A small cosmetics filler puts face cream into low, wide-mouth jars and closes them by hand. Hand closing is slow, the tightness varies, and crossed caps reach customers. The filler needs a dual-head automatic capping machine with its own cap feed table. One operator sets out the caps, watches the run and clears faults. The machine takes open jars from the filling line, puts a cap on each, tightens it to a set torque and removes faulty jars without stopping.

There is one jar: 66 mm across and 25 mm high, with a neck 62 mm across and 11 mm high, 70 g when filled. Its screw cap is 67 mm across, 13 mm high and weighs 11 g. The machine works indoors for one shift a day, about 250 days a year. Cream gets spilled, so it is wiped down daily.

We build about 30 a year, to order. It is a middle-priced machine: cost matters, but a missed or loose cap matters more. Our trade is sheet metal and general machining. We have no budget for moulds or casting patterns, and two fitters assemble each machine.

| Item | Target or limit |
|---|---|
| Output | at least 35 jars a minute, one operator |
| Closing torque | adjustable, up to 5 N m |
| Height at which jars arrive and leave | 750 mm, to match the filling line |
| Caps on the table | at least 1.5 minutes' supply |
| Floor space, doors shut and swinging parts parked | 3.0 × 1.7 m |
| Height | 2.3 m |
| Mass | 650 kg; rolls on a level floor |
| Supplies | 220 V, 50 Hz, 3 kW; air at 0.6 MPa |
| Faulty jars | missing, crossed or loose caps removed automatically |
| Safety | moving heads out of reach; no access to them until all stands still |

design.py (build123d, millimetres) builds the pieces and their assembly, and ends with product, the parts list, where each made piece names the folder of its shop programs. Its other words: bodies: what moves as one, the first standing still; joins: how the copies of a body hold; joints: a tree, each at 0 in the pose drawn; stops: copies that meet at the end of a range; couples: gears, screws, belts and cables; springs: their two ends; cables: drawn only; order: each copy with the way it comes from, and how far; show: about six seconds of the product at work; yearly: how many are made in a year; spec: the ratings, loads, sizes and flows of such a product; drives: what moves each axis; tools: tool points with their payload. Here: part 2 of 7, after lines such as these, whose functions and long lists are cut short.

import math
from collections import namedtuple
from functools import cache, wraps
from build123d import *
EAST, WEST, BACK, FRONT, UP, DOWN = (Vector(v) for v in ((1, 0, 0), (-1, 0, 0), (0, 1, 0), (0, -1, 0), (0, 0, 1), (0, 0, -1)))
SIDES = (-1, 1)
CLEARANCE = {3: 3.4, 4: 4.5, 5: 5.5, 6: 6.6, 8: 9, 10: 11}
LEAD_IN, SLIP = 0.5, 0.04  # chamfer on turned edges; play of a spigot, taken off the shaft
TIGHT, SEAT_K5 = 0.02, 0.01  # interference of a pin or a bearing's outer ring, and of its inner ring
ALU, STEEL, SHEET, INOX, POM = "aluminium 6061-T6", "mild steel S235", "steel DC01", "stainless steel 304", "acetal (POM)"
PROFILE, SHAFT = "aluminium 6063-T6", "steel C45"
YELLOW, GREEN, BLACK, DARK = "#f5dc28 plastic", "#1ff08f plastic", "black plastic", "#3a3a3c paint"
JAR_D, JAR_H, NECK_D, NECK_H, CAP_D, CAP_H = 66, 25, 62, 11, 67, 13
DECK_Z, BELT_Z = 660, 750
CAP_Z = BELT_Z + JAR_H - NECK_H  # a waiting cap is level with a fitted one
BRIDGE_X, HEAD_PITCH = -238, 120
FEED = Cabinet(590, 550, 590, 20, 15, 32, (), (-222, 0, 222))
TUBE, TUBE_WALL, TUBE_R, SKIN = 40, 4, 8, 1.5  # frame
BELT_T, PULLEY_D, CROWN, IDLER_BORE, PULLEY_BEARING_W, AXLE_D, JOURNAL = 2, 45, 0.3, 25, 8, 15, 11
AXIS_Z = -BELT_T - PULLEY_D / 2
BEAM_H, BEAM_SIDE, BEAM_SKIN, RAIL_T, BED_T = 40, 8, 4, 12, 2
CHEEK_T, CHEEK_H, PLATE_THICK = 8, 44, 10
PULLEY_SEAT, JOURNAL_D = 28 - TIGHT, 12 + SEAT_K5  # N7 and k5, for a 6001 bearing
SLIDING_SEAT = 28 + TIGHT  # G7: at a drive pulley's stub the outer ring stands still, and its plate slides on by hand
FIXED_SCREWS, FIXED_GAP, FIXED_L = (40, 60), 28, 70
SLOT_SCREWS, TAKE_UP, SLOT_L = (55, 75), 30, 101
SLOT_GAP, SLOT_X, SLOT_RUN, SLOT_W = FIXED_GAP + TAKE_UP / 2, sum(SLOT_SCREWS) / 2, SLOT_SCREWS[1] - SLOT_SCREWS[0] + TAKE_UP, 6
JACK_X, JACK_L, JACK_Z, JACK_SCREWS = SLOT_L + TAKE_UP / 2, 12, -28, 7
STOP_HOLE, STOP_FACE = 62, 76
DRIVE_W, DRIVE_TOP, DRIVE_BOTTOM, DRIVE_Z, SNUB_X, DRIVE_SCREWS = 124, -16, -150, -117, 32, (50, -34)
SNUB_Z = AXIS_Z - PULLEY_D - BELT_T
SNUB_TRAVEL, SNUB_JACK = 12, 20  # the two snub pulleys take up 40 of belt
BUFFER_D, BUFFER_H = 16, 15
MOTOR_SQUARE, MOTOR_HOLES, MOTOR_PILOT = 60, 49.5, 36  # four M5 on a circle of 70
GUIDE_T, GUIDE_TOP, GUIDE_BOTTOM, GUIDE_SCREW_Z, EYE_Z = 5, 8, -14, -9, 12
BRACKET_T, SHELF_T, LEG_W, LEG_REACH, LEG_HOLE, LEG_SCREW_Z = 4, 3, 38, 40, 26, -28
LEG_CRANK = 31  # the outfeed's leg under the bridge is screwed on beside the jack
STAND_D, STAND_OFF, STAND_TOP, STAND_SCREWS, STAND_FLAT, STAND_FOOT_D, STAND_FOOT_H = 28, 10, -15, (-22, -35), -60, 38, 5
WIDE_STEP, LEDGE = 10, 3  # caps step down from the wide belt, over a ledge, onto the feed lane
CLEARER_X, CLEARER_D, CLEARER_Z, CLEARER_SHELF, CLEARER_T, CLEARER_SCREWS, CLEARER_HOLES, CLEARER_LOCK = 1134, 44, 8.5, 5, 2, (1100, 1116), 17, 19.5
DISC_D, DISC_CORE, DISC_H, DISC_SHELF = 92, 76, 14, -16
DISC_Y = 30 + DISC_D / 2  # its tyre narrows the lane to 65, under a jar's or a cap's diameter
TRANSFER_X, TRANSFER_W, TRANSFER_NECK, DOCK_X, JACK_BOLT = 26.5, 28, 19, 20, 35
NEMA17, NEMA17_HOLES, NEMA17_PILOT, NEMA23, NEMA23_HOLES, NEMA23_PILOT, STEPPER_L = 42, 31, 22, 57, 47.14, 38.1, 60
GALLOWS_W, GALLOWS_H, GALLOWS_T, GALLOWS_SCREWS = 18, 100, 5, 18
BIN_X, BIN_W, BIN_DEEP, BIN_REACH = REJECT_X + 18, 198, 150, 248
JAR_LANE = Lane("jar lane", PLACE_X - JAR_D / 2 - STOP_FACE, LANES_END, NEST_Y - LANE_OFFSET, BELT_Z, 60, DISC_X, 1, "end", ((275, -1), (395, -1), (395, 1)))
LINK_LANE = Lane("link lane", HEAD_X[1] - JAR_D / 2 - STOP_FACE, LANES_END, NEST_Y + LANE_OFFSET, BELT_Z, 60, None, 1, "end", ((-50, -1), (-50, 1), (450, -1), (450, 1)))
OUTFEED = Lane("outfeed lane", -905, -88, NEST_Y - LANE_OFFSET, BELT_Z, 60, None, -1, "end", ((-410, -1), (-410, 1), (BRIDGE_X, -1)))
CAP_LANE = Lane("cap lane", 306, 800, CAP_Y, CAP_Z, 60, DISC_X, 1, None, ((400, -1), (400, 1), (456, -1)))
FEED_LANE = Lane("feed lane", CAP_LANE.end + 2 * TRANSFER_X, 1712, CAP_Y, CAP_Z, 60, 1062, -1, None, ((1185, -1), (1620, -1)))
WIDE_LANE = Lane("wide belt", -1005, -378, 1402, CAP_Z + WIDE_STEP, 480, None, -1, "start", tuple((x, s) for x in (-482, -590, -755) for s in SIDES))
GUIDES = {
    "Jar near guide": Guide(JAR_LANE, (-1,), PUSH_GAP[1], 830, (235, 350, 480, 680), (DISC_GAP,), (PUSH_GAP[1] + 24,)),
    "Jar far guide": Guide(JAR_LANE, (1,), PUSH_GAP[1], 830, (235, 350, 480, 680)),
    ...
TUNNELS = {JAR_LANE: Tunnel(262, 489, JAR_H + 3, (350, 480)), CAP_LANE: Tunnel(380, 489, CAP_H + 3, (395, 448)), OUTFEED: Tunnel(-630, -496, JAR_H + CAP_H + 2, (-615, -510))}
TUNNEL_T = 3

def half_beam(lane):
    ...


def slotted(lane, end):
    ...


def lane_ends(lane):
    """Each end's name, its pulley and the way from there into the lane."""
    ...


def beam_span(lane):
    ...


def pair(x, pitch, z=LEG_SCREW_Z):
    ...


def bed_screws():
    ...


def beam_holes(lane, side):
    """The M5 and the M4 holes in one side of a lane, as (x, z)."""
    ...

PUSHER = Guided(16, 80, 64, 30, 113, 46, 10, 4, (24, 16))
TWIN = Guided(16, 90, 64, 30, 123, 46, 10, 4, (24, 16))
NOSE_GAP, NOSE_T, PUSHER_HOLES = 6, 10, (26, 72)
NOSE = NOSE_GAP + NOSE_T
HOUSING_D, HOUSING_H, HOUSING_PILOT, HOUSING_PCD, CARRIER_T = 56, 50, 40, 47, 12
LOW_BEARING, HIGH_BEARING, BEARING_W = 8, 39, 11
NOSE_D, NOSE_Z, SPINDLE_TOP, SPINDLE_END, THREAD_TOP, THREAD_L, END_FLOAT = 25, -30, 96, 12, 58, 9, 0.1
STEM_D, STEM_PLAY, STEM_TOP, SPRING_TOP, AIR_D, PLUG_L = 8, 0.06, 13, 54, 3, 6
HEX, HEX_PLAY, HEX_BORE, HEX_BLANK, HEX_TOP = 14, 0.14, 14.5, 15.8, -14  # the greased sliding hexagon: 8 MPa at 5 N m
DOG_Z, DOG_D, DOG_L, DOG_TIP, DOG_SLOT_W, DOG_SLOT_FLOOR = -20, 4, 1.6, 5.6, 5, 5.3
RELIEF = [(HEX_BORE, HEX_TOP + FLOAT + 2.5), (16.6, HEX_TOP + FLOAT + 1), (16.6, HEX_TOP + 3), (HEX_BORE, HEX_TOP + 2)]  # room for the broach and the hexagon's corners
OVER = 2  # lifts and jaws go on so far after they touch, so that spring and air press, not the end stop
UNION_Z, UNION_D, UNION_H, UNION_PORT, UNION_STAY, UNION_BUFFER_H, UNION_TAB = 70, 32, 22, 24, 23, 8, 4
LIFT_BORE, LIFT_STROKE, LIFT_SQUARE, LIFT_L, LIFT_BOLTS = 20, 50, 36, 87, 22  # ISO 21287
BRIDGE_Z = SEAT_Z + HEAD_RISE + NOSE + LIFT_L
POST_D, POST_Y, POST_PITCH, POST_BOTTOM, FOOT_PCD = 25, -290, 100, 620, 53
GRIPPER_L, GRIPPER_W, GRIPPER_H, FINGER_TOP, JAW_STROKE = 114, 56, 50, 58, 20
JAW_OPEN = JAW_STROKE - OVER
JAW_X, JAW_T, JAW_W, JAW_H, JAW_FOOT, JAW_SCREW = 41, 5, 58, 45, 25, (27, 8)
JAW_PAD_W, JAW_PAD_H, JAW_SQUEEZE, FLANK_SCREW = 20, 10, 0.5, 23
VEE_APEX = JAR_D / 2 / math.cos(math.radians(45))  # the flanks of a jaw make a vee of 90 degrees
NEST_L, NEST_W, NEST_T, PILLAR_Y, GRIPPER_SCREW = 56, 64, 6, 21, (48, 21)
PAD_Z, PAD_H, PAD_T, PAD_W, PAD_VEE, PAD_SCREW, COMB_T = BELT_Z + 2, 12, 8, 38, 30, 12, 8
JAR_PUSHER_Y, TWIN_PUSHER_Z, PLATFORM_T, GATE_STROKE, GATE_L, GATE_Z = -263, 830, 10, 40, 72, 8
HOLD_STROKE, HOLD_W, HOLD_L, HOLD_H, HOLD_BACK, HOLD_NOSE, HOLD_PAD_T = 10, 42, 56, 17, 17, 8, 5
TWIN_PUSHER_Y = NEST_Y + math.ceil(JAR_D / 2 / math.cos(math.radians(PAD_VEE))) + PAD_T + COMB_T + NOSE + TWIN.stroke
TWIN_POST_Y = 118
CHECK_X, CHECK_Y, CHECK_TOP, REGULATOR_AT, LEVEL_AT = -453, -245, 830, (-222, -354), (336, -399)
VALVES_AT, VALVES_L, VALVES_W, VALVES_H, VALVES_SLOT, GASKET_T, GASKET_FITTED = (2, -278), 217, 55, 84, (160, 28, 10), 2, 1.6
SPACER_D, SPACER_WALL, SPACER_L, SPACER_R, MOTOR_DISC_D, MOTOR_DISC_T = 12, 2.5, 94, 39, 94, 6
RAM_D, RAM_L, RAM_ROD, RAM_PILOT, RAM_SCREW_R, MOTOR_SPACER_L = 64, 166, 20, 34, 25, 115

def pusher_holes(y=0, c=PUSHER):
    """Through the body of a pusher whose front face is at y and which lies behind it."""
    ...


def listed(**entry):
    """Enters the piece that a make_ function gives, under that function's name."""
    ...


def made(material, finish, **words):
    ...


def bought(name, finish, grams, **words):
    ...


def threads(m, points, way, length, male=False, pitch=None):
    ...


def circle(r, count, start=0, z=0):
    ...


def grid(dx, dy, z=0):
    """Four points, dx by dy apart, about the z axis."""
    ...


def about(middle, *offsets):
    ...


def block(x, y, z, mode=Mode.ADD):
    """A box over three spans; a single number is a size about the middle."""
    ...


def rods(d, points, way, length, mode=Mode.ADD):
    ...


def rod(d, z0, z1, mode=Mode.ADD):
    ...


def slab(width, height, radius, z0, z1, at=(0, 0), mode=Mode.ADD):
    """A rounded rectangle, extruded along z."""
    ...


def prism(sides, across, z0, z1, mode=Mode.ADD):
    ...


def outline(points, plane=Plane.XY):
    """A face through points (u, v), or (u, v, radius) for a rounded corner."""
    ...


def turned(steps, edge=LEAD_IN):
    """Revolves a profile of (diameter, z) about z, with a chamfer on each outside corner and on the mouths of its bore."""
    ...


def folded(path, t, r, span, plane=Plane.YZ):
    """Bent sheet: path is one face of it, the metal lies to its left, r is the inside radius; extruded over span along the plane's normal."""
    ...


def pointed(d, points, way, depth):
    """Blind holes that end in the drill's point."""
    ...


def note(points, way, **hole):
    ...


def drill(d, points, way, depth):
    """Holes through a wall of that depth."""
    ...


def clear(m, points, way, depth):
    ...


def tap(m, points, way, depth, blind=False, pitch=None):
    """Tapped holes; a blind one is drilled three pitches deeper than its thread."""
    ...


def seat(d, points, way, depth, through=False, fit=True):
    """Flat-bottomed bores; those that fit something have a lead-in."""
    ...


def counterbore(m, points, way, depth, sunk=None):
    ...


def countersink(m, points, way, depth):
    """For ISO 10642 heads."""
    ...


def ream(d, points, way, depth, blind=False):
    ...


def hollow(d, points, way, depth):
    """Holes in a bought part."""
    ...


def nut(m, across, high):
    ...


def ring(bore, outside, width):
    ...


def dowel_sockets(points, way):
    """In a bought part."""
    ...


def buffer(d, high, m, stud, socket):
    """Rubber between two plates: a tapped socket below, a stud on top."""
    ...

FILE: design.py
# ---- Conveyors ----
def beam(lane):
    """An extrusion that is frame and slider bed in one; its origin is over the start pulley."""
    x0, x1 = (x - lane.start for x in beam_span(lane))
    half = half_beam(lane)
    with BuildPart() as profile:
        with BuildSketch(Plane.YZ.offset(x0)):
            with Locations((0, -BELT_T - BEAM_H / 2)):
                Rectangle(2 * half, BEAM_H)
                Rectangle(2 * (half - BEAM_SIDE), BEAM_H - 2 * BEAM_SKIN, mode=Mode.SUBTRACT)
        extrude(amount=x1 - x0)
        for side in SIDES:
            for m, holes in zip((5, 4), beam_holes(lane, side)):
                tap(m, [(x - lane.start, side * half, z) for x, z in holes], FRONT * side, BEAM_SIDE)
    return profile.part


@made(PROFILE, "aluminium")
def make_jar_lane_beam():
    return beam(JAR_LANE)


@made(PROFILE, "aluminium")
def make_link_lane_beam():
    return beam(LINK_LANE)


@made(PROFILE, "aluminium")
def make_outfeed_lane_beam():
    return beam(OUTFEED)


@made(PROFILE, "aluminium")
def make_cap_lane_beam():
    return beam(CAP_LANE)


@made(PROFILE, "aluminium")
def make_feed_lane_beam():
    return beam(FEED_LANE)


@made(ALU, "aluminium")
def make_wide_rail():
    with BuildPart() as rail:
        block(tuple(x - WIDE_LANE.start for x in beam_span(WIDE_LANE)), RAIL_T, (-BELT_T - BEAM_H, -BELT_T))
        for m, holes in zip((5, 4), beam_holes(WIDE_LANE, 1)):
            tap(m, [(x - WIDE_LANE.start, RAIL_T / 2, z) for x, z in holes], FRONT, RAIL_T)
    return rail.part


@made(INOX, "stainless steel")
def make_wide_bed():
    half, low = half_beam(WIDE_LANE) - RAIL_T, -BEAM_H
    with BuildPart() as bed:
        folded([(half, low), (half, -BELT_T), (-half, -BELT_T), (-half, low)], BED_T, BED_T, tuple(x - WIDE_LANE.start for x in beam_span(WIDE_LANE)))
        for s in SIDES:
            clear(5, [(x - WIDE_LANE.start, s * half, z) for x, z in bed_screws()], FRONT * s, BED_T)
    return bed.part


def belt_loop(lane, grow):
    """The face inside the belt's inner side (grow = 0) or outer side (BELT_T); the snub pulleys bear on the outer."""
    r = PULLEY_D / 2
    wheels = [(Vector(0, AXIS_Z), r + grow)]
    if lane.under:
        x = lane.under - lane.start
        wheels += [(Vector(x - SNUB_X, SNUB_Z), grow - BELT_T - r), (Vector(x, DRIVE_Z), r + grow), (Vector(x + SNUB_X, SNUB_Z), grow - BELT_T - r)]
    wheels.append((Vector(lane.end - lane.start, AXIS_Z), r + grow))
    runs = []
    for (a, ra), (b, rb) in zip(wheels, wheels[1:] + wheels[:1]):
        way = (b - a).normalized().rotate(Axis.Z, math.degrees(math.asin((ra - rb) / (b - a).length)))
        runs.append((a + way.cross(UP) * ra, b + way.cross(UP) * rb, way))
    with BuildSketch(Plane.XZ) as loop:
        with BuildLine():
            for (a, b, way), (c, _, _) in zip(runs, runs[1:] + runs[:1]):
                Line(a, b)
                TangentArc(b, c, tangent=way)
        make_face()
    return loop.sketch


def belt(lane):
    with BuildPart() as band:
        extrude(belt_loop(lane, BELT_T), lane.belt / 2, both=True)
        extrude(belt_loop(lane, 0), lane.belt / 2, both=True, mode=Mode.SUBTRACT)
    return band.part


def endless(lane):
    length = belt_loop(lane, BELT_T / 2).wire().length
    return bought(f"endless PU conveyor belt {lane.belt} x {BELT_T} x {length:.0f}", GREEN, round(length * lane.belt * BELT_T * 0.0012), material="TPU")


@endless(JAR_LANE)
def make_jar_lane_belt():
    return belt(JAR_LANE)


@endless(LINK_LANE)
def make_link_lane_belt():
    return belt(LINK_LANE)


@endless(OUTFEED)
def make_outfeed_lane_belt():
    return belt(OUTFEED)


@endless(CAP_LANE)
def make_cap_lane_belt():
    return belt(CAP_LANE)


@endless(FEED_LANE)
def make_feed_lane_belt():
    return belt(FEED_LANE)


@endless(WIDE_LANE)
def make_wide_belt():
    return belt(WIDE_LANE)


def taper(half):
    return min(half / 2, 30)


def crowned(half):
    """A pulley's rim, which tapers at both ends so that the belt centres itself."""
    return [(PULLEY_D - 2 * CROWN, -half), (PULLEY_D, taper(half) - half), (PULLEY_D, half - taper(half)), (PULLEY_D - 2 * CROWN, half)]


def idler(lane):
    half = half_beam(lane) - 3
    step = half - PULLEY_BEARING_W
    with BuildPart() as pulley:  # seats for 6001 bearings
        turned(crowned(half) + [(PULLEY_SEAT, half), (PULLEY_SEAT, step), (IDLER_BORE, step), (IDLER_BORE, -step), (PULLEY_SEAT, -step), (PULLEY_SEAT, -half)])
    return pulley.part


def axle(lane):
    half = half_beam(lane)
    with BuildPart() as shaft:
        turned([(0, -half), (JOURNAL_D, -half), (JOURNAL_D, JOURNAL - half), (AXLE_D, JOURNAL - half), (AXLE_D, half - JOURNAL), (JOURNAL_D, half - JOURNAL), (JOURNAL_D, half), (0, half)])
        for s in SIDES:
            tap(6, [(0, 0, s * half)], DOWN * s, 15, blind=True)
    return shaft.part


def drive_pulley(lane):
    """The gear motor's shaft goes into its upper end; the stub runs in a 6001 bearing."""
    half = half_beam(lane) - 3
    with BuildPart() as pulley:
        turned([(0, -half - JOURNAL), (JOURNAL_D, -half - JOURNAL), (JOURNAL_D, -half - 3), (16, -half - 3), (16, -half)] + crowned(half) + [(0, half)])
        pointed(12, [(0, 0, half)], DOWN, 23)
        note([(0, 0, half)], DOWN, d=12, depth=23, through=False, ream=True)
        tap(5, [(PULLEY_D / 2, 0, half - 11)], WEST, PULLEY_D / 2 - 5)
    return pulley.part


@made(ALU, "aluminium")
def make_idler():
    return idler(JAR_LANE)


@made(ALU, "aluminium")
def make_wide_idler():
    return idler(WIDE_LANE)


@made(SHAFT, "blackened steel")
def make_axle():
    return axle(JAR_LANE)


@made(SHAFT, "blackened steel")
def make_wide_axle():
    return axle(WIDE_LANE)


@made(ALU, "aluminium")
def make_drive_pulley():
    return drive_pulley(JAR_LANE)


@made(ALU, "aluminium")
def make_wide_drive_pulley():
    return drive_pulley(WIDE_LANE)


@listed(bought="BEARING 6001")
def make_pulley_inner_ring():
    return ring(12, 17.1, PULLEY_BEARING_W)


@listed(bought="BEARING 6001")
def make_pulley_outer_ring():
    return ring(17.3, 28, PULLEY_BEARING_W)


def cheek_blank(length, thick):
    """x from the pulley's axis into the lane, z outward from the beam."""
    r = CHEEK_H / 2
    with BuildSketch() as blank:
        Circle(r)
        Rectangle(length, CHEEK_H, align=(Align.MIN, Align.CENTER))
        fillet(blank.vertices().group_by(Axis.X)[-1], 3)
    extrude(blank.sketch, thick)


def take_up_slot(thick):
    with BuildSketch() as slot:
        with Locations((SLOT_X, 0)):
            SlotCenterToCenter(SLOT_RUN, SLOT_W)
    extrude(slot.sketch, thick, mode=Mode.SUBTRACT)


def stop_holes():
    for s in SIDES:
        tap(4, [(STOP_HOLE, s * CHEEK_H / 2, CHEEK_T / 2)], FRONT * s, 11, blind=True)


def motor_cheek_blank():
    head, tail = MOTOR_SQUARE / 2 + 3, CHEEK_H / 2
    upper = [(-head, head, 3), (head, head, 3), (head, tail, 5), (SLOT_L, tail, 3)]
    extrude(outline(upper + [(x, -y, r) for x, y, r in upper[::-1]]), PLATE_THICK)
    take_up_slot(PLATE_THICK)


def motor_face():
    """Pilot and sunk screws for a gear motor on the plate's outer face."""
    seat(MOTOR_PILOT, [(0, 0, 0)], UP, PLATE_THICK, through=True)
    counterbore(5, grid(MOTOR_HOLES, MOTOR_HOLES), UP, PLATE_THICK)


def bearing_seat(d):
    seat(d, [(0, 0, 0)], UP, PULLEY_BEARING_W)
    seat(22, [(0, 0, 0)], UP, PLATE_THICK, through=True, fit=False)


@made(ALU, "aluminium")
def make_fixed_cheek():
    with BuildPart() as cheek:
        cheek_blank(FIXED_L, CHEEK_T)
        clear(6, [(0, 0, 0)], UP, CHEEK_T)
        clear(5, [(x, 0, 0) for x in FIXED_SCREWS], UP, CHEEK_T)
        tap(5, [(DOCK_X, 0, 0)], UP, CHEEK_T)  # for the transfer plate
        stop_holes()
    return cheek.part


@made(ALU, "aluminium")
def make_take_up_cheek():
    with BuildPart() as cheek:
        cheek_blank(SLOT_L, CHEEK_T)
        clear(6, [(0, 0, 0)], UP, CHEEK_T)
        take_up_slot(CHEEK_T)
    return cheek.part


@made(ALU, "aluminium")
def make_bearing_cheek():
    with BuildPart() as cheek:
        cheek_blank(SLOT_L, PLATE_THICK)
        bearing_seat(SLIDING_SEAT)
        take_up_slot(PLATE_THICK)
        stop_holes()
    return cheek.part


@made(ALU, "aluminium")
def make_motor_cheek():
    with BuildPart() as cheek:
        motor_cheek_blank()
        motor_face()
        stop_holes()
        tap(4, [(-MOTOR_SQUARE / 2 - 3, s * GALLOWS_SCREWS / 2, 6) for s in SIDES], EAST, 9, blind=True)
    return cheek.part


@made(ALU, "aluminium")
def make_wide_motor_cheek():
    """Its own bearing takes the wide belt's pull; the motor rides on its shaft, and four buffers take its torque."""
    with BuildPart() as cheek:
        motor_cheek_blank()
        bearing_seat(PULLEY_SEAT)
        counterbore(5, grid(MOTOR_HOLES, MOTOR_HOLES), UP, PLATE_THICK)
    return cheek.part


@bought(f"rubber buffer {BUFFER_D} x {BUFFER_H}, stud and socket M5", "black rubber", 9, threads=threads(5, [(0, 0, 0)], UP, 7) + threads(5, [(0, 0, BUFFER_H)], UP, 10, True))
def make_motor_buffer():
    return buffer(BUFFER_D, BUFFER_H, 5, 10, 7)


SNUB_SLOTS = [(s * SNUB_X, SNUB_Z - DRIVE_Z) for s in SIDES]


def drive_plate():
    """Side of an underslung drive, about the drive pulley's axis. Set screws in its edges push the snub pulleys along their slots."""
    slab(DRIVE_W, DRIVE_TOP - DRIVE_BOTTOM, 2, 0, PLATE_THICK, (0, (DRIVE_TOP + DRIVE_BOTTOM) / 2 - DRIVE_Z))
    clear(5, [(s * DRIVE_SCREWS[0], DRIVE_SCREWS[1] - DRIVE_Z, 0) for s in SIDES], UP, PLATE_THICK)
    with BuildSketch() as slots:
        with Locations(*SNUB_SLOTS):
            SlotCenterToCenter(SNUB_TRAVEL, CLEARANCE[6])
    extrude(slots.sketch, PLATE_THICK, mode=Mode.SUBTRACT)
    for s in SIDES:
        tap(5, [(s * DRIVE_W / 2, SNUB_Z - DRIVE_Z, PLATE_THICK / 2)], WEST * s, (DRIVE_W - SNUB_TRAVEL) / 2 - SNUB_X)
    tap(4, [(s * 45, DRIVE_BOTTOM - DRIVE_Z, PLATE_THICK / 2) for s in SIDES], BACK, 11, blind=True)


@made(ALU, "aluminium")
def make_drive_motor_plate():
    with BuildPart() as plate:
        drive_plate()
        motor_face()
        tap(4, [(DRIVE_W / 2, DRIVE_SCREWS[1] + s * GALLOWS_SCREWS / 2 - DRIVE_Z, 6) for s in SIDES], WEST, 9, blind=True)
    return plate.part


@made(ALU, "aluminium")
def make_drive_bearing_plate():
    with BuildPart() as plate:
        drive_plate()
        bearing_seat(SLIDING_SEAT)
    return plate.part


@made(INOX, "stainless steel")
def make_drive_guard():
    half, low, top = DRIVE_W / 2 + SKIN + 0.3, DRIVE_BOTTOM - SKIN, -54
    y = half_beam(JAR_LANE) + PLATE_THICK / 2
    with BuildPart() as guard:
        folded([(-half, top), (-half, low), (half, low), (half, top)], SKIN, SKIN, 2 * y + PLATE_THICK, Plane.XZ)
        clear(4, grid(90, 2 * y, low), UP, SKIN)
    return guard.part


@made(ALU, "aluminium")
def make_jack_block():
    with BuildPart() as jack:
        block(JACK_L, 2 * JACK_SCREWS + 10, (0, PLATE_THICK))
        clear(4, [(0, s * JACK_SCREWS, 0) for s in SIDES], UP, PLATE_THICK)
        tap(4, [(-JACK_L / 2, 0, PLATE_THICK / 2)], EAST, JACK_L)
    return jack.part


GEAR_MOTOR = "brushless gear motor 24 V 40 W 25:1 with driver, 60 square"
WORM_MOTOR = "brushless worm gear motor 24 V 40 W 60:1, 60 square, long shaft"
MOTOR_THREADS = threads(5, grid(MOTOR_HOLES, MOTOR_HOLES), UP, 12)


def gear_head(length):
    slab(MOTOR_SQUARE, MOTOR_SQUARE, 3, 0, length)
    rod(MOTOR_PILOT - SLIP, -2, 0)
    hollow(5, grid(MOTOR_HOLES, MOTOR_HOLES), UP, 12)
    rod(12.04, -2, 30, Mode.SUBTRACT)
    rod(20, 6, 14, Mode.SUBTRACT)


def flat_shaft(d, length, inside=28):
    """A motor's shaft, with a flat toward +x and a collar in the case."""
    with BuildPart() as shaft:
        rod(d - 0.02, -length, inside)
        rod(d + 7.8, 6.05, 13.95)
        block((d / 2 - 1 if d > 8 else d / 2 - 0.5, d), d, (-length, 19 - length), Mode.SUBTRACT)
    return shaft.part


@bought(GEAR_MOTOR, "aluminium", 620, threads=MOTOR_THREADS)
def make_gear_motor_head():
    with BuildPart() as head:
        gear_head(60)
    return head.part


@bought(GEAR_MOTOR, DARK, 680)
def make_gear_motor_case():
    with BuildPart() as case:
        slab(56, 56, 9, 60, 110)
        rod(30, 110, 112)
    return case.part


@bought(GEAR_MOTOR, "steel", 70)
def make_gear_motor_shaft():
    return flat_shaft(12, 32)


@bought(WORM_MOTOR, "aluminium", 1500, threads=MOTOR_THREADS)
def make_worm_motor_case():
    with BuildPart() as case:
        gear_head(60)
        rods(54, [(0, -MOTOR_SQUARE / 2, 31)], FRONT, 85)
    return case.part


@bought(WORM_MOTOR, "steel", 70)
def make_worm_motor_shaft():
    return flat_shaft(12, 32 + BUFFER_H)


def eye_threads(name):
    return threads(18, [(x - GUIDES[name].x0, EYE_Z, 0) for x in GUIDES[name].eyes], UP, GUIDE_T, pitch=1)


def guide(name):
    """A side guide: x along the lane from the guide's own start, y up. It is cut away over the cheeks."""
    g = GUIDES[name]
    with BuildPart() as strip:
        with BuildSketch():
            with Locations((0, GUIDE_BOTTOM)):
                Rectangle(g.x1 - g.x0, GUIDE_TOP - GUIDE_BOTTOM, align=Align.MIN)
            for end, x, way in lane_ends(g.lane):
                with Locations((x - g.x0, -1)):
                    Rectangle(2 * (JACK_X + 3 if slotted(g.lane, end) else FIXED_L + 4), 20, align=(Align.CENTER, Align.MAX), mode=Mode.SUBTRACT)
            for a, b in g.gaps:
                with Locations((a - g.x0, g.ledge)):
                    Rectangle(b - a, 20, align=Align.MIN, mode=Mode.SUBTRACT)
        extrude(amount=GUIDE_T)
        for x in g.eyes:
            extrude(outline([(x - g.x0 + u, v, r) for u, v, r in ((-15, 0, 0), (15, 0, 0), (15, EYE_Z + 15, 12), (-15, EYE_Z + 15, 12))]), GUIDE_T)
            tap(18, [(x - g.x0, EYE_Z, 0)], UP, GUIDE_T, pitch=1)
        clear(4, [(x - g.x0, GUIDE_SCREW_Z, 0) for x in g.screws], UP, GUIDE_T)
    return strip.part


@made(POM, YELLOW, threads=eye_threads("Jar near guide"))
def make_jar_near_guide():
    return guide("Jar near guide")


@made(POM, YELLOW)
def make_jar_far_guide():
    return guide("Jar far guide")


@made(POM, YELLOW)
def make_link_near_guide():
    return guide("Link near guide")


@made(POM, YELLOW, threads=eye_threads("Link far guide"))
def make_link_far_guide():
    return guide("Link far guide")


@made(POM, YELLOW)
def make_outfeed_near_guide():
    return guide("Outfeed near guide")


@made(POM, YELLOW)
def make_outfeed_far_guide():
    return guide("Outfeed far guide")


@made(POM, YELLOW)
def make_outfeed_end_guide():
    return guide("Outfeed end guide")


@made(POM, YELLOW)
def make_cap_near_guide():
    return guide("Cap near guide")


@made(POM, YELLOW, threads=eye_threads("Cap far guide"))
def make_cap_far_guide():
    return guide("Cap far guide")


@made(POM, YELLOW)
def make_feed_near_guide():
    return guide("Feed near guide")


@made(POM, YELLOW)
def make_feed_far_guide():
    return guide("Feed far guide")


@made(POM, BLACK)
def make_wide_guide():
    return guide("Wide guide")


def tunnel(lane):
    """Stands outside the guides; x from its own start."""
    t, half = TUNNELS[lane], half_beam(lane) + GUIDE_T
    with BuildPart() as hood:
        folded([(-half, GUIDE_BOTTOM), (-half, t.height), (half, t.height), (half, GUIDE_BOTTOM)], TUNNEL_T, TUNNEL_T + 1, (0, t.x1 - t.x0))
        for s in SIDES:
            clear(4, [(x - t.x0, s * half, GUIDE_SCREW_Z) for x in t.screws], BACK * s, TUNNEL_T)
    return hood.part


@made("PET", "clear")
def make_jar_tunnel():
    return tunnel(JAR_LANE)


@made("PET", "clear")
def make_cap_tunnel():
    return tunnel(CAP_LANE)


@made("PET", "clear")
def make_outfeed_tunnel():
    return tunnel(OUTFEED)


@made(POM, YELLOW)
def make_lane_stop():
    """Bridges the belt and stops a jar in front of its nest."""
    half, span, foot = half_beam(JAR_LANE) + CHEEK_T + 2, half_beam(JAR_LANE) + 0.3, AXIS_Z + CHEEK_H / 2
    with BuildPart() as bar:
        extrude(outline([(-half, foot), (-span, foot), (-span, 1.5), (span, 1.5), (span, foot), (half, foot), (half, 11.5), (-half, 11.5)], Plane.YZ.offset(STOP_FACE - 20)), 20)
        clear(4, [(STOP_HOLE, s * (half_beam(JAR_LANE) + CHEEK_T / 2), 11.5) for s in SIDES], DOWN, 11.5 - foot)
    return bar.part


def leg(top):
    """y outward from the beam's side, z = 0 at the belt."""
    low = DECK_Z - top
    with BuildPart() as angle:
        folded([(0, STAND_TOP), (0, low), (LEG_REACH, low)], BRACKET_T, BRACKET_T, LEG_W)
        fillet(angle.edges().filter_by(Axis.Z).group_by(Axis.Y)[-1], 14)
        fillet(angle.edges().filter_by(Axis.Y).group_by(Axis.Z)[-1], 5)
        clear(5, [(x, 0, z) for x, z in pair(0, LEG_W / 2)], BACK, BRACKET_T)
        clear(8, [(0, LEG_HOLE, low)], UP, BRACKET_T)
    return angle.part


@made(INOX, "stainless steel")
def make_jar_lane_leg():
    return leg(BELT_Z)


@made(INOX, "stainless steel")
def make_cap_lane_leg():
    return leg(CAP_Z)


@made(INOX, "stainless steel")
def make_outfeed_leg():
    low, half, under = DECK_Z - BELT_Z, LEG_W / 2, -BELT_T - BEAM_H - 4
    cranked = [(-half, low), (half, low), (half, low + 14, 5), (LEG_CRANK + half, under, 10), (LEG_CRANK + half, STAND_TOP, 5), (LEG_CRANK - half, STAND_TOP, 5), (LEG_CRANK - half, under, 4), (-half, under, 5)]
    with BuildPart() as angle:
        folded([(0, STAND_TOP), (0, low), (LEG_REACH, low)], BRACKET_T, BRACKET_T, (-half, LEG_CRANK + half))
        extrude(outline(cranked, Plane.XZ), LEG_REACH + 1, both=True, mode=Mode.INTERSECT)
        fillet(angle.edges().filter_by(Axis.Z).group_by(Axis.Y)[-1], 14)
        clear(5, [(x, 0, z) for x, z in pair(LEG_CRANK, LEG_W / 2)], BACK, BRACKET_T)
        clear(8, [(0, LEG_HOLE, low)], UP, BRACKET_T)
    return angle.part


@made(ALU, "aluminium")
def make_stand():
    """Post under the feed table's conveyors; the beam lies against its flat, which runs on down past the belt's return."""
    foot = FEED.top + FEED.deck + STAND_FOOT_H - CAP_Z
    with BuildPart() as post:
        turned([(0, foot), (STAND_D, foot), (STAND_D, STAND_TOP), (0, STAND_TOP)])
        block(STAND_D, (-STAND_D, -STAND_OFF), (STAND_FLAT, 0), Mode.SUBTRACT)
        counterbore(5, [(0, STAND_D / 2, z) for z in STAND_SCREWS], FRONT, STAND_D / 2 + STAND_OFF, 7)
        tap(8, [(0, 0, foot)], UP, 18, blind=True)
    return post.part


def stand_foot(high):
    with BuildPart() as disc:
        turned([(CLEARANCE[8], 0), (STAND_FOOT_D, 0), (STAND_FOOT_D, high), (CLEARANCE[8], high)])
    return disc.part


@made(ALU, "aluminium")
def make_stand_foot():
    return stand_foot(STAND_FOOT_H)


@made(ALU, "aluminium")
def make_wide_stand_foot():
    return stand_foot(STAND_FOOT_H + WIDE_STEP)


def shelf(width, reach, top, screws):
    """An angle on a beam's side, with its flat outward."""
    folded([(reach, top), (0, top), (0, -BELT_T - BEAM_H)], SHELF_T, SHELF_T, width)
    clear(5, [(x, 0, z) for x, z in screws], BACK, SHELF_T)


@made(INOX, "stainless steel")
def make_disc_shelf():
    y = DISC_Y - half_beam(JAR_LANE) - PLATE_THICK
    with BuildPart() as angle:
        shelf(2 * DRIVE_SCREWS[0] + 16, y + NEMA17 / 2 + 2, DISC_SHELF, pair(0, 2 * DRIVE_SCREWS[0], DRIVE_SCREWS[1]))
        drill(NEMA17_PILOT + 0.3, [(0, y, DISC_SHELF)], DOWN, SHELF_T)
        clear(3, [(u, y + v, z) for u, v, z in grid(NEMA17_HOLES, NEMA17_HOLES, DISC_SHELF)], DOWN, SHELF_T)
    return angle.part


@made(POM, YELLOW)
def make_metering_disc():
    """With its tyre it feeds jars or caps on, and holds the queue back when it stands; z = 0 at the belt."""
    with BuildPart() as disc:
        turned([(0, -12), (28, -12), (28, 1), (DISC_CORE, 1), (DISC_CORE, 1 + DISC_H), (0, 1 + DISC_H)], 1)
        rod(8, -12, 1 + DISC_H, Mode.SUBTRACT)
        note([(0, 0, -12)], UP, d=8, depth=13 + DISC_H, through=True, ream=True)
        tap(5, [(14, 0, -6)], WEST, 11)
    return disc.part


@bought(f"sponge rubber tyre 70 x 87 x {DISC_H}", YELLOW, 18, material="rubber EPDM")
def make_disc_tyre():
    """Drawn as it sits, stretched by 8%: it holds 1.8 N m on its disc, where a full queue asks 0.2."""
    return ring(DISC_CORE - 0.6, DISC_D, DISC_H)


@made(INOX, "stainless steel")
def make_transfer_plate():
    """Carries the caps over the gap between two fixed pulleys. Its ears are screwed to the cheeks of both lanes, and so dock the feed table."""
    y, top, end, low, high = half_beam(CAP_LANE) + CHEEK_T, -0.5, TRANSFER_X + DOCK_X + 8, AXIS_Z - 8, AXIS_Z + 17
    notch = [(TRANSFER_X + 6.5, low), (TRANSFER_X + 6.5, AXIS_Z + 6.5, 6), (TRANSFER_X - 6.5, AXIS_Z + 6.5, 6), (TRANSFER_X - 6.5, low)]  # round an axle screw's head
    right = [(TRANSFER_NECK / 2, top), (TRANSFER_NECK / 2, high), (end, high, 5), (end, low, 5), *notch]
    with BuildPart() as bridge:
        folded([(-y, low), (-y, top - SKIN), (y, top - SKIN), (y, low)], SKIN, SKIN, 2 * end)
        extrude(outline(right + [(-p[0], *p[1:]) for p in right[::-1]], Plane.XZ), y + 2 * SKIN, both=True, mode=Mode.INTERSECT)
        block(TRANSFER_W, CAP_LANE.belt + 6, (top - SKIN, top))
        for s in SIDES:
            clear(5, [(x, s * y, AXIS_Z) for x in about(0, TRANSFER_X + DOCK_X)], BACK * s, SKIN)
    return bridge.part


CLEARER_Y = half_beam(FEED_LANE) + CLEARER_D / 2  # its rim is in line with the far guide
CLEARER_MOTOR = "gear motor 25 round, 24 V 3 W, 60 rpm, 0.2 N m, shaft 4"
CLEARER_SPOTS = [(x, 0, 0) for x in about(0, CLEARER_HOLES / 2)]


@made(POM, BLACK)
def make_clearing_wheel():
    """Turns against the feed lane at the wide belt's corner, where it breaks up caps that come abreast; z = 0 at the belt."""
    rim, top = CLEARER_Z + 7, CLEARER_LOCK + 6.5
    with BuildPart() as wheel:
        turned([(0, CLEARER_Z), (CLEARER_D, CLEARER_Z), (CLEARER_D, rim), (CLEARER_D / 2, rim), (CLEARER_D / 2, top), (0, top)])
        ream(4, [(0, 0, top)], DOWN, top - CLEARER_Z)
        tap(4, [(CLEARER_D / 4, 0, CLEARER_LOCK)], WEST, CLEARER_D / 4 - 1.5)
    return wheel.part


@made(INOX, "stainless steel")
def make_clearing_shelf():
    """On the far guide, about the wheel's axis."""
    face = half_beam(FEED_LANE) + GUIDE_T - CLEARER_Y
    with BuildPart() as angle:
        folded([(15, CLEARER_SHELF), (face, CLEARER_SHELF), (face, GUIDE_BOTTOM)], CLEARER_T, CLEARER_T, (CLEARER_SCREWS[0] - CLEARER_X - 7, 13))
        clear(4, [(x - CLEARER_X, face, GUIDE_SCREW_Z) for x in CLEARER_SCREWS], BACK, CLEARER_T)
        drill(7.2, [(0, 0, CLEARER_SHELF)], DOWN, CLEARER_T)
        clear(3, [(x, 0, CLEARER_SHELF) for x, _, _ in CLEARER_SPOTS], DOWN, CLEARER_T)
    return angle.part


@bought(CLEARER_MOTOR, "zinc steel", 90, threads=threads(3, CLEARER_SPOTS, UP, 5))
def make_clearing_motor_case():
    with BuildPart() as case:
        turned([(4.04, -2), (7, -2), (7, 0), (25, 0), (25, 55), (0, 55), (0, 20), (4.04, 20), (4.04, 14), (12, 14), (12, 6), (4.04, 6)], 0)
        hollow(3, CLEARER_SPOTS, UP, 5)
    return case.part


@bought(CLEARER_MOTOR, "steel", 10)
def make_clearing_motor_shaft():
    return flat_shaft(4, 20, 19)


def stepper(size, holes, m, pilot):
    """z = 0 is the mounting face; the case lies behind it."""
    with BuildPart() as case:
        slab(size, size, 4, 0, STEPPER_L)
        rod(pilot - SLIP, -2, 0)
        hollow(m, grid(holes, holes), UP, 2 * m + 1)
        rod(8.04, -2, STEPPER_L, Mode.SUBTRACT)
        rod(16, 6, 14, Mode.SUBTRACT)
    return case.part


SMALL_STEPPER = "stepper motor NEMA 17 with shaft 8, 24 V 2 A, 0.6 N m"
NEMA17_THREADS = threads(3, grid(NEMA17_HOLES, NEMA17_HOLES), UP, 7)


@bought(SMALL_STEPPER, DARK, 400, threads=NEMA17_THREADS)
def make_disc_motor_case():
    return stepper(NEMA17, NEMA17_HOLES, 3, NEMA17_PILOT)


@bought(SMALL_STEPPER, "steel", 40)
def make_disc_motor_shaft():
    return flat_shaft(8, 24, STEPPER_L)


@made(INOX, "#8a8a88 paint")
def make_gallows():
    """Holds a sensor over a lane: x outward from the plate that it is screwed to, y up from between its screws."""
    top, reach, w = GALLOWS_H, -68, GALLOWS_W
    with BuildPart() as arm:
        extrude(outline([(-5.5, -16, 2), (w, -16, 8), (w, top, 28), (reach, top, 5), (reach, top - w, 2), (0, top - w, 10), (0, 16, 0), (-5.5, 16, 2)]), GALLOWS_T)
        clear(4, [(0, s * GALLOWS_SCREWS / 2, 0) for s in SIDES], UP, GALLOWS_T)
        tap(3, [(x, top - w / 2, 0) for x, _ in pair(-41, 25.4)], UP, GALLOWS_T)
    return arm.part


@bought("photoelectric sensor 24 V PNP, background suppression, holes 25.4 apart", BLACK, 20)
def make_block_sensor():
    with BuildPart() as sensor:
        slab(33, 22, 2, 0, 11, (0, -6))
        hollow(3.3, [(x, 0, 0) for x, _ in pair(0, 25.4)], UP, 11)
        block(16, (-17, -16), (2, 9), Mode.SUBTRACT)
    return sensor.part


@bought("photoelectric sensor M18x1, 24 V PNP, diffuse", BLACK, 40, threads=threads(18, [(0, 0, 0)], UP, 22, True, 1))
def make_barrel_sensor():
    with BuildPart() as sensor:
        turned([(0, 0), (18, 0), (18, 22), (16, 22), (16, 30), (8, 33), (0, 33)], 0)
    return sensor.part


@bought("sensor lock nut M18x1", BLACK, 3, threads=threads(18, [(0, 0, 0)], UP, 5, pitch=1))
def make_sensor_nut():
    return nut(18, 24, 5)


@made(INOX, "stainless steel")
def make_bin_floor():
    """Front wall, floor and slope of the reject bin; y outward from the beam."""
    with BuildPart() as sheet:
        folded([(0, STAND_TOP), (0, -BIN_DEEP), (BIN_REACH - BIN_DEEP + BELT_T, -BIN_DEEP), (BIN_REACH, -BELT_T)], SKIN, SKIN, BIN_W)
        clear(5, [(x, 0, z) for x, z in pair(0, 120)], BACK, SKIN)
    return sheet.part


@made(INOX, "stainless steel")
def make_bin_side():
    with BuildPart() as sheet:
        extrude(outline([(0, STAND_TOP), (0, -BIN_DEEP), (BIN_REACH - BIN_DEEP + BELT_T, -BIN_DEEP), (BIN_REACH, -BELT_T), (20, -BELT_T), (8, STAND_TOP)]), SKIN)
    return sheet.part


# ---- Air cylinders and nests ----
def air_ports(points, way):
    rods(9, points, way, 8)

def guided_body(c):
    """z = 0 is the front face."""
    with BuildPart() as body:
        slab(c.width, c.height, 2, -c.length, 0)
        rod(c.bore, 8 - c.length, -12, Mode.SUBTRACT)
        rod(c.bore / 2 + 0.06, -12, 0, Mode.SUBTRACT)
        hollow(c.guide + 0.06, [(s * c.pitch / 2, 0, 0) for s in SIDES], DOWN, c.length)
        hollow(4.4, [(x, -c.height / 2, -y) for x, y in pusher_holes(0, c)], BACK, c.height)
        air_ports([(0, c.height / 2, z) for z in (-10, 9 - c.length)], BACK)
    return body.part


def guided_rods(c):
    """Piston, rods and end plate, drawn in."""
    with BuildPart() as rods_:
        slab(c.width - 2, c.height - 2, 2, NOSE_GAP, NOSE)
        rod(c.bore - 0.06, 8 - c.length, -12 - c.stroke)
        rod(c.bore / 2, -12 - c.stroke, NOSE_GAP)
        rods(c.guide, [(s * c.pitch / 2, 0, NOSE_GAP) for s in SIDES], DOWN, c.length + 4)
        hollow(c.m, grid(*c.bolts, NOSE), DOWN, NOSE_T)
    return rods_.part


LIFT_NAME = f"compact air cylinder ISO 21287, {LIFT_BORE} x {LIFT_STROKE}, with floating joint, reed switches, throttles and pilot check valve"
PUSHER_NAME, TWIN_NAME = (f"guided air cylinder {c.bore} x {c.stroke}, with reed switches and throttles" for c in (PUSHER, TWIN))
LIFT_PORTS = (14, LIFT_L - 20)  # behind the front face


@bought(LIFT_NAME, "aluminium", 230, threads=threads(5, grid(LIFT_BOLTS, LIFT_BOLTS, -LIFT_L), UP, 12))
def make_lift_body():
    """z = 0 is the front face."""
    with BuildPart() as body:
        slab(LIFT_SQUARE, LIFT_SQUARE, 3, -LIFT_L, 0)
        rod(LIFT_BORE, 8 - LIFT_L, -12, Mode.SUBTRACT)
        rod(LIFT_BORE / 2 + 0.06, -12, 0, Mode.SUBTRACT)
        hollow(5, grid(LIFT_BOLTS, LIFT_BOLTS, -LIFT_L), UP, 12)
        air_ports([(LIFT_SQUARE / 2, 0, -z) for z in LIFT_PORTS], EAST)
    return body.part


@bought(LIFT_NAME, "steel", 90, threads=threads(6, [(0, 0, NOSE)], DOWN, NOSE_T))
def make_lift_rods():
    """Piston, rod and floating joint, drawn in; they only push and pull."""
    with BuildPart() as piston:
        rod(LIFT_BORE - 0.06, 8 - LIFT_L, -12 - LIFT_STROKE)
        rod(LIFT_BORE / 2, -12 - LIFT_STROKE, 3)
        rod(22, 3, NOSE)
        hollow(6, [(0, 0, NOSE)], DOWN, NOSE_T)
    return piston.part


@bought(PUSHER_NAME, "#55555a paint", 470)
def make_pusher_body():
    return guided_body(PUSHER)


@bought(PUSHER_NAME, "steel", 310, threads=threads(4, grid(*PUSHER.bolts, NOSE), DOWN, NOSE_T))
def make_pusher_rods():
    return guided_rods(PUSHER)


@bought(TWIN_NAME, "#55555a paint", 510)
def make_twin_pusher_body():
    return guided_body(TWIN)


@bought(TWIN_NAME, "steel", 325, threads=threads(4, grid(*TWIN.bolts, NOSE), DOWN, NOSE_T))
def make_twin_pusher_rods():
    return guided_rods(TWIN)


GATE_NAME = f"free-mount air cylinder 10 x {GATE_STROKE}, with reed switch"
GATE_HOLES = ((-9, 12), (9, 50))


@bought(GATE_NAME, "aluminium", 55)
def make_gate_body():
    with BuildPart() as body:
        block(26, (0, GATE_L), 2 * GATE_Z)
        hollow(10, [(0, 12, 0)], BACK, GATE_STROKE + 10)
        hollow(6.06, [(0, 0, 0)], BACK, 12)
        hollow(3.3, [(x, y, -GATE_Z) for x, y in GATE_HOLES], UP, 2 * GATE_Z)
        air_ports([(0, GATE_L, 0)], BACK)
    return body.part


@bought(GATE_NAME, "steel", 16)
def make_gate_pin():
    with BuildPart() as pin:
        rods(6, [(0, -6, 0)], BACK, 18 + GATE_STROKE)
        rods(9.94, [(0, 12 + GATE_STROKE, 0)], BACK, 10)
    return pin.part


HOLD_NAME = f"twin-rod air cylinder 10 x {HOLD_STROKE}, with reed switch"
HOLD_HOLES = [(x, 44) for x in about(0, 17)]


def hold_rods(y):
    return [(x, y, HOLD_H / 2) for x in about(0, 9)]


@bought(HOLD_NAME, "aluminium", 95)
def make_hold_back_body():
    with BuildPart() as body:
        block(HOLD_W, (0, HOLD_L), (0, HOLD_H))
        hollow(10, hold_rods(12), BACK, HOLD_STROKE + 10)
        hollow(6.06, hold_rods(0), BACK, 12)
        hollow(3.3, [(x, y, 0) for x, y in HOLD_HOLES], UP, HOLD_H)
    return body.part


@bought(HOLD_NAME, "steel", 35)
def make_hold_back_rods():
    with BuildPart() as rods_:
        block(HOLD_W - 1, (-HOLD_NOSE, -3), (0.5, HOLD_H - 0.5))
        rods(6, hold_rods(-3), BACK, 15 + HOLD_STROKE)
        rods(9.94, hold_rods(12 + HOLD_STROKE), BACK, 10)
    return rods_.part


@made("rubber NBR", "black rubber")
def make_hold_back_pad():
    with BuildPart() as pad:
        slab(HOLD_W - 2, JAW_PAD_H, 2, 0, HOLD_PAD_T)
    return pad.part


GRIPPER = f"parallel gripper air cylinder, two pistons of 25, 260 N and {JAW_STROKE} mm a jaw, with reed switches"
JAW_HOLES = [(JAW_SCREW[0], s * JAW_SCREW[1], FINGER_TOP) for s in SIDES]
PILLARS = [(0, s * PILLAR_Y, GRIPPER_H) for s in SIDES]
GRIPPER_HOLES = [(s * GRIPPER_SCREW[0], s * GRIPPER_SCREW[1], GRIPPER_H) for s in SIDES]
GRIPPER_DOWELS = [(x, -y, 0) for x, y, _ in GRIPPER_HOLES]
FLANK_Z = PAD_Z - DECK_Z + JAW_PAD_H / 2


@bought(GRIPPER, "#55555a paint", 750, threads=threads(5, PILLARS, DOWN, 13))
def make_gripper_body():
    with BuildPart() as body:
        slab(GRIPPER_L, GRIPPER_W, 2, 0, GRIPPER_H)
        for s in SIDES:
            block((s * (8 - OVER), s * (34 + JAW_OPEN)), 20.1, (40, GRIPPER_H), Mode.SUBTRACT)
            block((s * (8 - OVER), s * (34 + JAW_OPEN)), 28.1, (39.95, 45.05), Mode.SUBTRACT)
        hollow(5, PILLARS, DOWN, 13)
        hollow(5.4, GRIPPER_HOLES, DOWN, GRIPPER_H)
        dowel_sockets(GRIPPER_DOWELS, UP)
    return body.part


@bought(GRIPPER, "steel", 95, threads=threads(4, JAW_HOLES, DOWN, 9))
def make_gripper_finger():
    with BuildPart() as finger:
        block((8, 34), 28, (40, 45))
        block((8, 34), 20, (45, GRIPPER_H + 0.5))
        block((16, JAW_X), 30, (GRIPPER_H + 0.5, FINGER_TOP))
        hollow(4, JAW_HOLES, DOWN, 9)
    return finger.part


@made(ALU, "aluminium")
def make_jaw():
    top, heel = FINGER_TOP + JAW_H, FINGER_TOP + JAW_T
    with BuildPart() as jaw:
        corners = [(JAW_X - JAW_FOOT, FINGER_TOP), (JAW_X, FINGER_TOP), (JAW_X, top), (JAW_X - JAW_T, top), (JAW_X - JAW_T, heel), (JAW_X - JAW_FOOT, heel)]
        extrude(outline(corners, Plane.XZ), JAW_W / 2, both=True)
        clear(4, JAW_HOLES, UP, JAW_T)
        countersink(4, [(JAW_X, s * FLANK_SCREW, FLANK_Z) for s in SIDES], WEST, JAW_T)
    return jaw.part


@made(POM, YELLOW)
def make_jaw_flank():
    """Two make a slick vee, which centres a jar from 20 off before the pad between them grips it."""
    back, side = JAW_X - JAW_T, JAW_W / 2
    with BuildPart() as wedge:
        extrude(outline([(back, VEE_APEX - back, 0.5), (back, side), (VEE_APEX - side, side, 1)]), JAW_PAD_H / 2, both=True)
        tap(4, [(back, FLANK_SCREW, 0)], WEST, back - VEE_APEX + FLANK_SCREW + 2)
    return wedge.part


@made("rubber NBR", "#c9a51e plastic")
def make_jaw_pad():
    with BuildPart() as pad:
        with BuildSketch():
            with Locations((JAW_X - JAW_T, 0)):
                Rectangle(12, JAW_PAD_W, align=(Align.MAX, Align.CENTER))
            Circle(JAR_D / 2 - JAW_SQUEEZE, mode=Mode.SUBTRACT)
        extrude(amount=JAW_PAD_H)
    return pad.part


@made(INOX, "stainless steel")
def make_nest_plate():
    with BuildPart() as plate:
        slab(NEST_L, NEST_W, 4, 0, NEST_T)
        countersink(5, [(0, s * PILLAR_Y, NEST_T) for s in SIDES], DOWN, NEST_T)
    return plate.part


def spacer(length):
    with BuildPart() as tube:
        rod(SPACER_D, 0, length)
        rod(SPACER_D - 2 * SPACER_WALL, 0, length, Mode.SUBTRACT)
    return tube.part


@made(ALU, "aluminium")
def make_nest_pillar():
    return spacer(BELT_Z - NEST_T - DECK_Z - GRIPPER_H)


@made(ALU, "aluminium")
def make_spacer():
    return spacer(SPACER_L)


@made(ALU, "aluminium")
def make_motor_spacer():
    return spacer(MOTOR_SPACER_L)


JAR_ARM_L = JAR_LANE.line - half_beam(JAR_LANE) - (JAR_PUSHER_Y - NOSE - PUSHER.stroke)  # from the end plate to the jar
JAR_ARM_Z = PAD_Z - DECK_Z - PUSHER.height / 2


@made(INOX, "stainless steel")
def make_jar_pusher_arm():
    """Reaches back over its cylinder, which lies under the lane and pulls; about the middle of the end plate."""
    with BuildPart() as arm:
        folded([(0, -14), (0, JAR_ARM_Z), (JAR_ARM_L - 3, JAR_ARM_Z)], BRACKET_T, BRACKET_T, 60)
        clear(4, [(x, 0, z) for x, z, _ in grid(*PUSHER.bolts)], FRONT, BRACKET_T)
        tap(4, [(s * 18, JAR_ARM_L - 16, JAR_ARM_Z) for s in SIDES], UP, BRACKET_T)
    return arm.part


@made(POM, YELLOW)
def make_jar_pusher_pad():
    """Its side holds the next jar back while it pushes."""
    with BuildPart() as pad:
        slab(60, 70, 4, 0, 8, (0, -35))
        clear(4, [(s * 18, -16, 0) for s in SIDES], UP, 8)
    return pad.part


@made(ALU, "aluminium")
def make_twin_pusher_comb():
    low, x = PAD_Z - TWIN_PUSHER_Z, HEAD_PITCH / 2
    right = [(x - 18, -40, 6), (x - 18, low, 1), (x + 18, low, 1), (x + 18, -14, 10), (34, 16, 10)]
    with BuildPart() as comb:
        extrude(outline(right + [(-u, v, r) for u, v, r in right[::-1]]), COMB_T)
        clear(4, grid(*PUSHER.bolts) + [(s * x + u, low + PAD_H / 2, 0) for s in SIDES for u in about(0, PAD_SCREW)], UP, COMB_T)
    return comb.part


@made(POM, YELLOW)
def make_twin_pusher_pad():
    """Its vee keeps the jar in line with the nest; y = 0 is its back."""
    half, rise = PAD_W / 2, math.tan(math.radians(PAD_VEE))
    tip = -PAD_T - half * rise
    with BuildPart() as pad:
        extrude(outline([(-half, 0, 2), (-half, tip, 1), (0, -PAD_T, 6), (half, tip, 1), (half, 0, 2)]), PAD_H / 2, both=True)
        tap(4, [(u, 0, 0) for u in about(0, PAD_SCREW)], FRONT, PAD_T + (PAD_SCREW + 2.5) * rise)
    return pad.part


@made(ALU, "aluminium")
def make_pusher_platform():
    with BuildPart() as plate:
        slab(TWIN.width + 6, TWIN.length - 6, 5, -PLATFORM_T, 0, (0, TWIN.length / 2))
        tap(4, [(x, y, 0) for x, y in pusher_holes(0, TWIN)], DOWN, PLATFORM_T)
        countersink(8, [(0, TWIN_POST_Y - TWIN_PUSHER_Y, 0)], DOWN, PLATFORM_T)
    return plate.part


@made(POM, YELLOW)
def make_reject_pad():
    with BuildPart() as pad:
        slab(PUSHER.width - 2, PUSHER.height - 2, 3, 0, 10)
        counterbore(4, grid(*PUSHER.bolts, 10), DOWN, 10)
    return pad.part


@made(INOX, "stainless steel")
def make_reject_shelf():
    with BuildPart() as angle:
        shelf(PUSHER.width + 8, 10 + NOSE + PUSHER.length - 8, 1, pair(0, 48))
        tap(4, [(x, y, 1) for x, y in pusher_holes(10 + NOSE)], DOWN, SHELF_T)
    return angle.part


@made(INOX, "stainless steel")
def make_gate_shelf():
    with BuildPart() as angle:
        shelf(36, 68, 0, pair(0, 20))
        tap(3, [(x, y + 7, 0) for x, y in GATE_HOLES], DOWN, SHELF_T)
    return angle.part


@made(INOX, "stainless steel")
def make_hold_back_shelf():
    with BuildPart() as angle:
        shelf(HOLD_W + 2, HOLD_BACK + HOLD_L, 0, pair(0, 24))
        tap(3, [(x, y + HOLD_BACK, 0) for x, y in HOLD_HOLES], DOWN, SHELF_T)
    return angle.part


CHECK_EYE = (0, OUTFEED.line - CHECK_Y, CHECK_TOP - DECK_Z)


@made(INOX, "stainless steel", threads=threads(18, [CHECK_EYE], DOWN, BRACKET_T, pitch=1))
def make_check_stand():
    """Holds the sensor that finds a missing cap by its colour; the servos report a crossed or loose one by torque and angle."""
    top = CHECK_TOP - DECK_Z - BRACKET_T
    with BuildPart() as stand:
        folded([(-LEG_REACH, 0), (0, 0), (0, top), (90, top)], BRACKET_T, BRACKET_T, 44)
        clear(8, [(0, -LEG_HOLE, 0)], UP, BRACKET_T)
        tap(18, [CHECK_EYE], DOWN, BRACKET_T, pitch=1)
    return stand.part


@made(ALU, "aluminium")
def make_post_foot():
    """A post slides in it for its height, and is locked by two set screws."""
    with BuildPart() as foot:
        turned([(POST_D + 0.05, 0), (66, 0), (66, 10), (41, 10), (41, 48), (POST_D + 0.05, 48)])
        clear(6, circle(FOOT_PCD / 2, 3, 90, 10), DOWN, 10)
        tap(8, [(0, -20.5, z) for z in (22, 38)], BACK, 12)
    return foot.part


def post(length):
    with BuildPart() as bar:
        rod(POST_D, -length, 0)
        tap(8, [(0, 0, 0)], DOWN, 20, blind=True)
    return bar.part


@made(INOX, "stainless steel")
def make_bridge_post():
    return post(BRIDGE_Z - POST_BOTTOM)


@made(INOX, "stainless steel")
def make_pusher_post():
    return post(TWIN_PUSHER_Z - TWIN.height / 2 - PLATFORM_T - POST_BOTTOM)


REGULATOR_HOLES = [(s * 31, 0, 6) for s in SIDES]


@bought("air regulator G1/4 with return flow and pressure switch, on its foot", "#55555a paint", 620)
def make_regulator():
    """Sets the grip of the two tightening chucks; it lets the air back out through their valve."""
    with BuildPart() as body:
        slab(76, 40, 4, 0, 6)
        slab(44, 44, 4, 6, 140)
        turned([(0, 140), (34, 140), (34, 158), (26, 166), (0, 166)], 0)
        block((22, 42), 36, (34, 84))
        hollow(5.4, REGULATOR_HOLES, DOWN, 6)
    return body.part


VALVE_ENDS = [(s * VALVES_L / 2, 0, 14) for s in SIDES]
VALVE_HOLES = [(s * (VALVES_L / 2 - 18), 0, 26) for s in SIDES]


@bought("valve terminal, ten 5/2 valves 24 V 1 W, ports below", "#55555a paint", 1300, threads=threads(4, VALVE_ENDS[:1], EAST, 10) + threads(4, VALVE_ENDS[1:], WEST, 10))
def make_valve_terminal():
    with BuildPart() as terminal:
        block(VALVES_L, VALVES_W - 16, (0, 26))
        with Locations((0, 0, 26)), GridLocations(16, 1, 10, 1):
            Box(15, VALVES_W - 16, 42, align=(Align.CENTER, Align.CENTER, Align.MIN))
        hollow(4, VALVE_ENDS[:1], EAST, 10)
        hollow(4, VALVE_ENDS[1:], WEST, 10)
        hollow(5.4, VALVE_HOLES, DOWN, 26)
    return terminal.part


@made("rubber EPDM", "black rubber")
def make_valve_gasket():
    """Seals the deck's slot under the valve terminal; squeezed by a fifth."""
    with BuildPart() as gasket:
        slab(VALVES_L, VALVES_W - 16, 3, 0, GASKET_T)
        slab(*VALVES_SLOT, 0, GASKET_T, mode=Mode.SUBTRACT)
        clear(5, [(x, y, 0) for x, y, _ in VALVE_HOLES], UP, GASKET_T)
    return gasket.part


LEVEL_HOLES = [(x, 0, 3) for x in about(0, 36)]


@bought("screw-on spirit level 85 x 18", "#b9e6dc plastic", 15)
def make_deck_level():
    with BuildPart() as level:
        slab(85, 18, 4, 0, 3)
        block(58, 14, (3, 10))
        hollow(4.4, LEVEL_HOLES, DOWN, 3)
    return level.part


@made(INOX, "stainless steel")
def make_valve_cover():
    half = VALVES_L / 2 + SKIN
    with BuildPart() as cover:
        folded([(-half, VALVES_W / 2), (-half, -VALVES_W / 2), (half, -VALVES_W / 2), (half, VALVES_W / 2)], SKIN, 6, (1, VALVES_H - SKIN), Plane.XY)
        for s, end in zip(SIDES, VALVE_ENDS):
            clear(4, [end], EAST * s, SKIN)
    return cover.part


@made(INOX, "stainless steel")
def make_valve_cover_top():
    half, r = VALVES_L / 2 + SKIN, 6 + SKIN
    with BuildPart() as top:
        extrude(outline([(-half, VALVES_W / 2), (-half, -VALVES_W / 2, r), (half, -VALVES_W / 2, r), (half, VALVES_W / 2)]), SKIN)
    return top.part


# ---- Spindle cartridge and chuck, shared by all seven heads ----
HOUSING_SCREWS = circle(HOUSING_PCD / 2, 3, 90)


@made(ALU, DARK)
def make_spindle_housing():
    """For two 6202 C3 bearings and a seal of 35: the lower seat is N7; in the upper one, H7, the ring floats by a tenth."""
    low, high, tight, free = LOW_BEARING + BEARING_W, HIGH_BEARING - END_FLOAT, 35 - TIGHT, 35 + TIGHT
    with BuildPart() as housing:
        turned([(tight, -4), (HOUSING_PILOT - SLIP, -4), (HOUSING_PILOT - SLIP, 0), (HOUSING_D, 0), (HOUSING_D, HOUSING_H), (free, HOUSING_H), (free, high), (31, high), (31, low), (tight, low)])
        tap(4, HOUSING_SCREWS, UP, 11, blind=True)
        tap(4, [(UNION_STAY, 0, HOUSING_H)], DOWN, 8, blind=True)
    return housing.part


MOUTH_D = 9.6  # in the drill's point, a cone of 60 degrees leads the O-ring in
MOUTH_Z = RELIEF[0][1] + (HEX_BORE - MOUTH_D) / 2 / math.tan(math.radians(59))


@made("stainless steel 303", "stainless steel", threads=threads(14, [(0, 0, THREAD_TOP)], DOWN, THREAD_L, True, 1))
def make_spindle():
    """Its nose is broached for the chuck's hexagon. The air comes in by the cross hole; a sealed set screw plugs the top."""
    outside = [(NOSE_D, NOSE_Z), (NOSE_D, 6), (20, 6), (20, LOW_BEARING), (15 + SEAT_K5, LOW_BEARING), (15 + SEAT_K5, 47), (14, 47), (14, THREAD_TOP), (SPINDLE_END, THREAD_TOP), (SPINDLE_END, SPINDLE_TOP)]
    inside = [(5, SPINDLE_TOP), (5, SPRING_TOP), (STEM_D, SPRING_TOP), (STEM_D, MOUTH_Z + (MOUTH_D - STEM_D) / 2 / math.tan(math.radians(30))), (MOUTH_D, MOUTH_Z), *RELIEF, (HEX_BORE, NOSE_Z)]
    with BuildPart() as spindle:
        turned(outside + inside, 0.3)
        prism(6, HEX, NOSE_Z, RELIEF[2][1], Mode.SUBTRACT)
        tap(6, [(0, 0, SPINDLE_TOP)], DOWN, PLUG_L + 2, blind=True)
        tap(6, [(0, NOSE_D / 2, DOG_Z)], FRONT, (NOSE_D - HEX) / 2 + 1)
        drill(AIR_D, [(-SPINDLE_END / 2, 0, UNION_Z)], EAST, SPINDLE_END / 2 - 1.5)
    return spindle.part


@made("stainless steel 303", "stainless steel")
def make_bearing_spacer():
    """Between the inner rings, so that the nut doesn't tighten through the balls."""
    with BuildPart() as sleeve:
        turned([(15.2, LOW_BEARING + BEARING_W), (20, LOW_BEARING + BEARING_W), (20, HIGH_BEARING), (15.2, HIGH_BEARING)], 0.3)
    return sleeve.part


@listed(bought="BEARING 6202")
def make_spindle_inner_ring():
    return ring(15, 21.4, BEARING_W)


@listed(bought="BEARING 6202")
def make_spindle_outer_ring():
    return ring(21.6, 35, BEARING_W)


@bought("lip seal 25x35x7", "black rubber", 5, material="rubber NBR")
def make_lip_seal():
    with BuildPart() as seal:
        turned([(35.2, 0), (35.2, 7), (32, 7), (32, 2), (28, 2), (27.5, 6), (NOSE_D - 0.1, 5), (26.5, 0)], 0)
    return seal.part


@bought("self-locking bearing nut M14x1", "zinc steel", 12, threads=threads(14, [(0, 0, 0)], UP, 7, pitch=1))
def make_spindle_nut():
    return nut(14, 21, 7)


@made("stainless steel 304", "stainless steel")
def make_chuck_spring():
    return ring(CHUCK_SPRING["outer"] - 2 * CHUCK_SPRING["wire"], CHUCK_SPRING["outer"], SPRING_TOP - STEM_TOP)
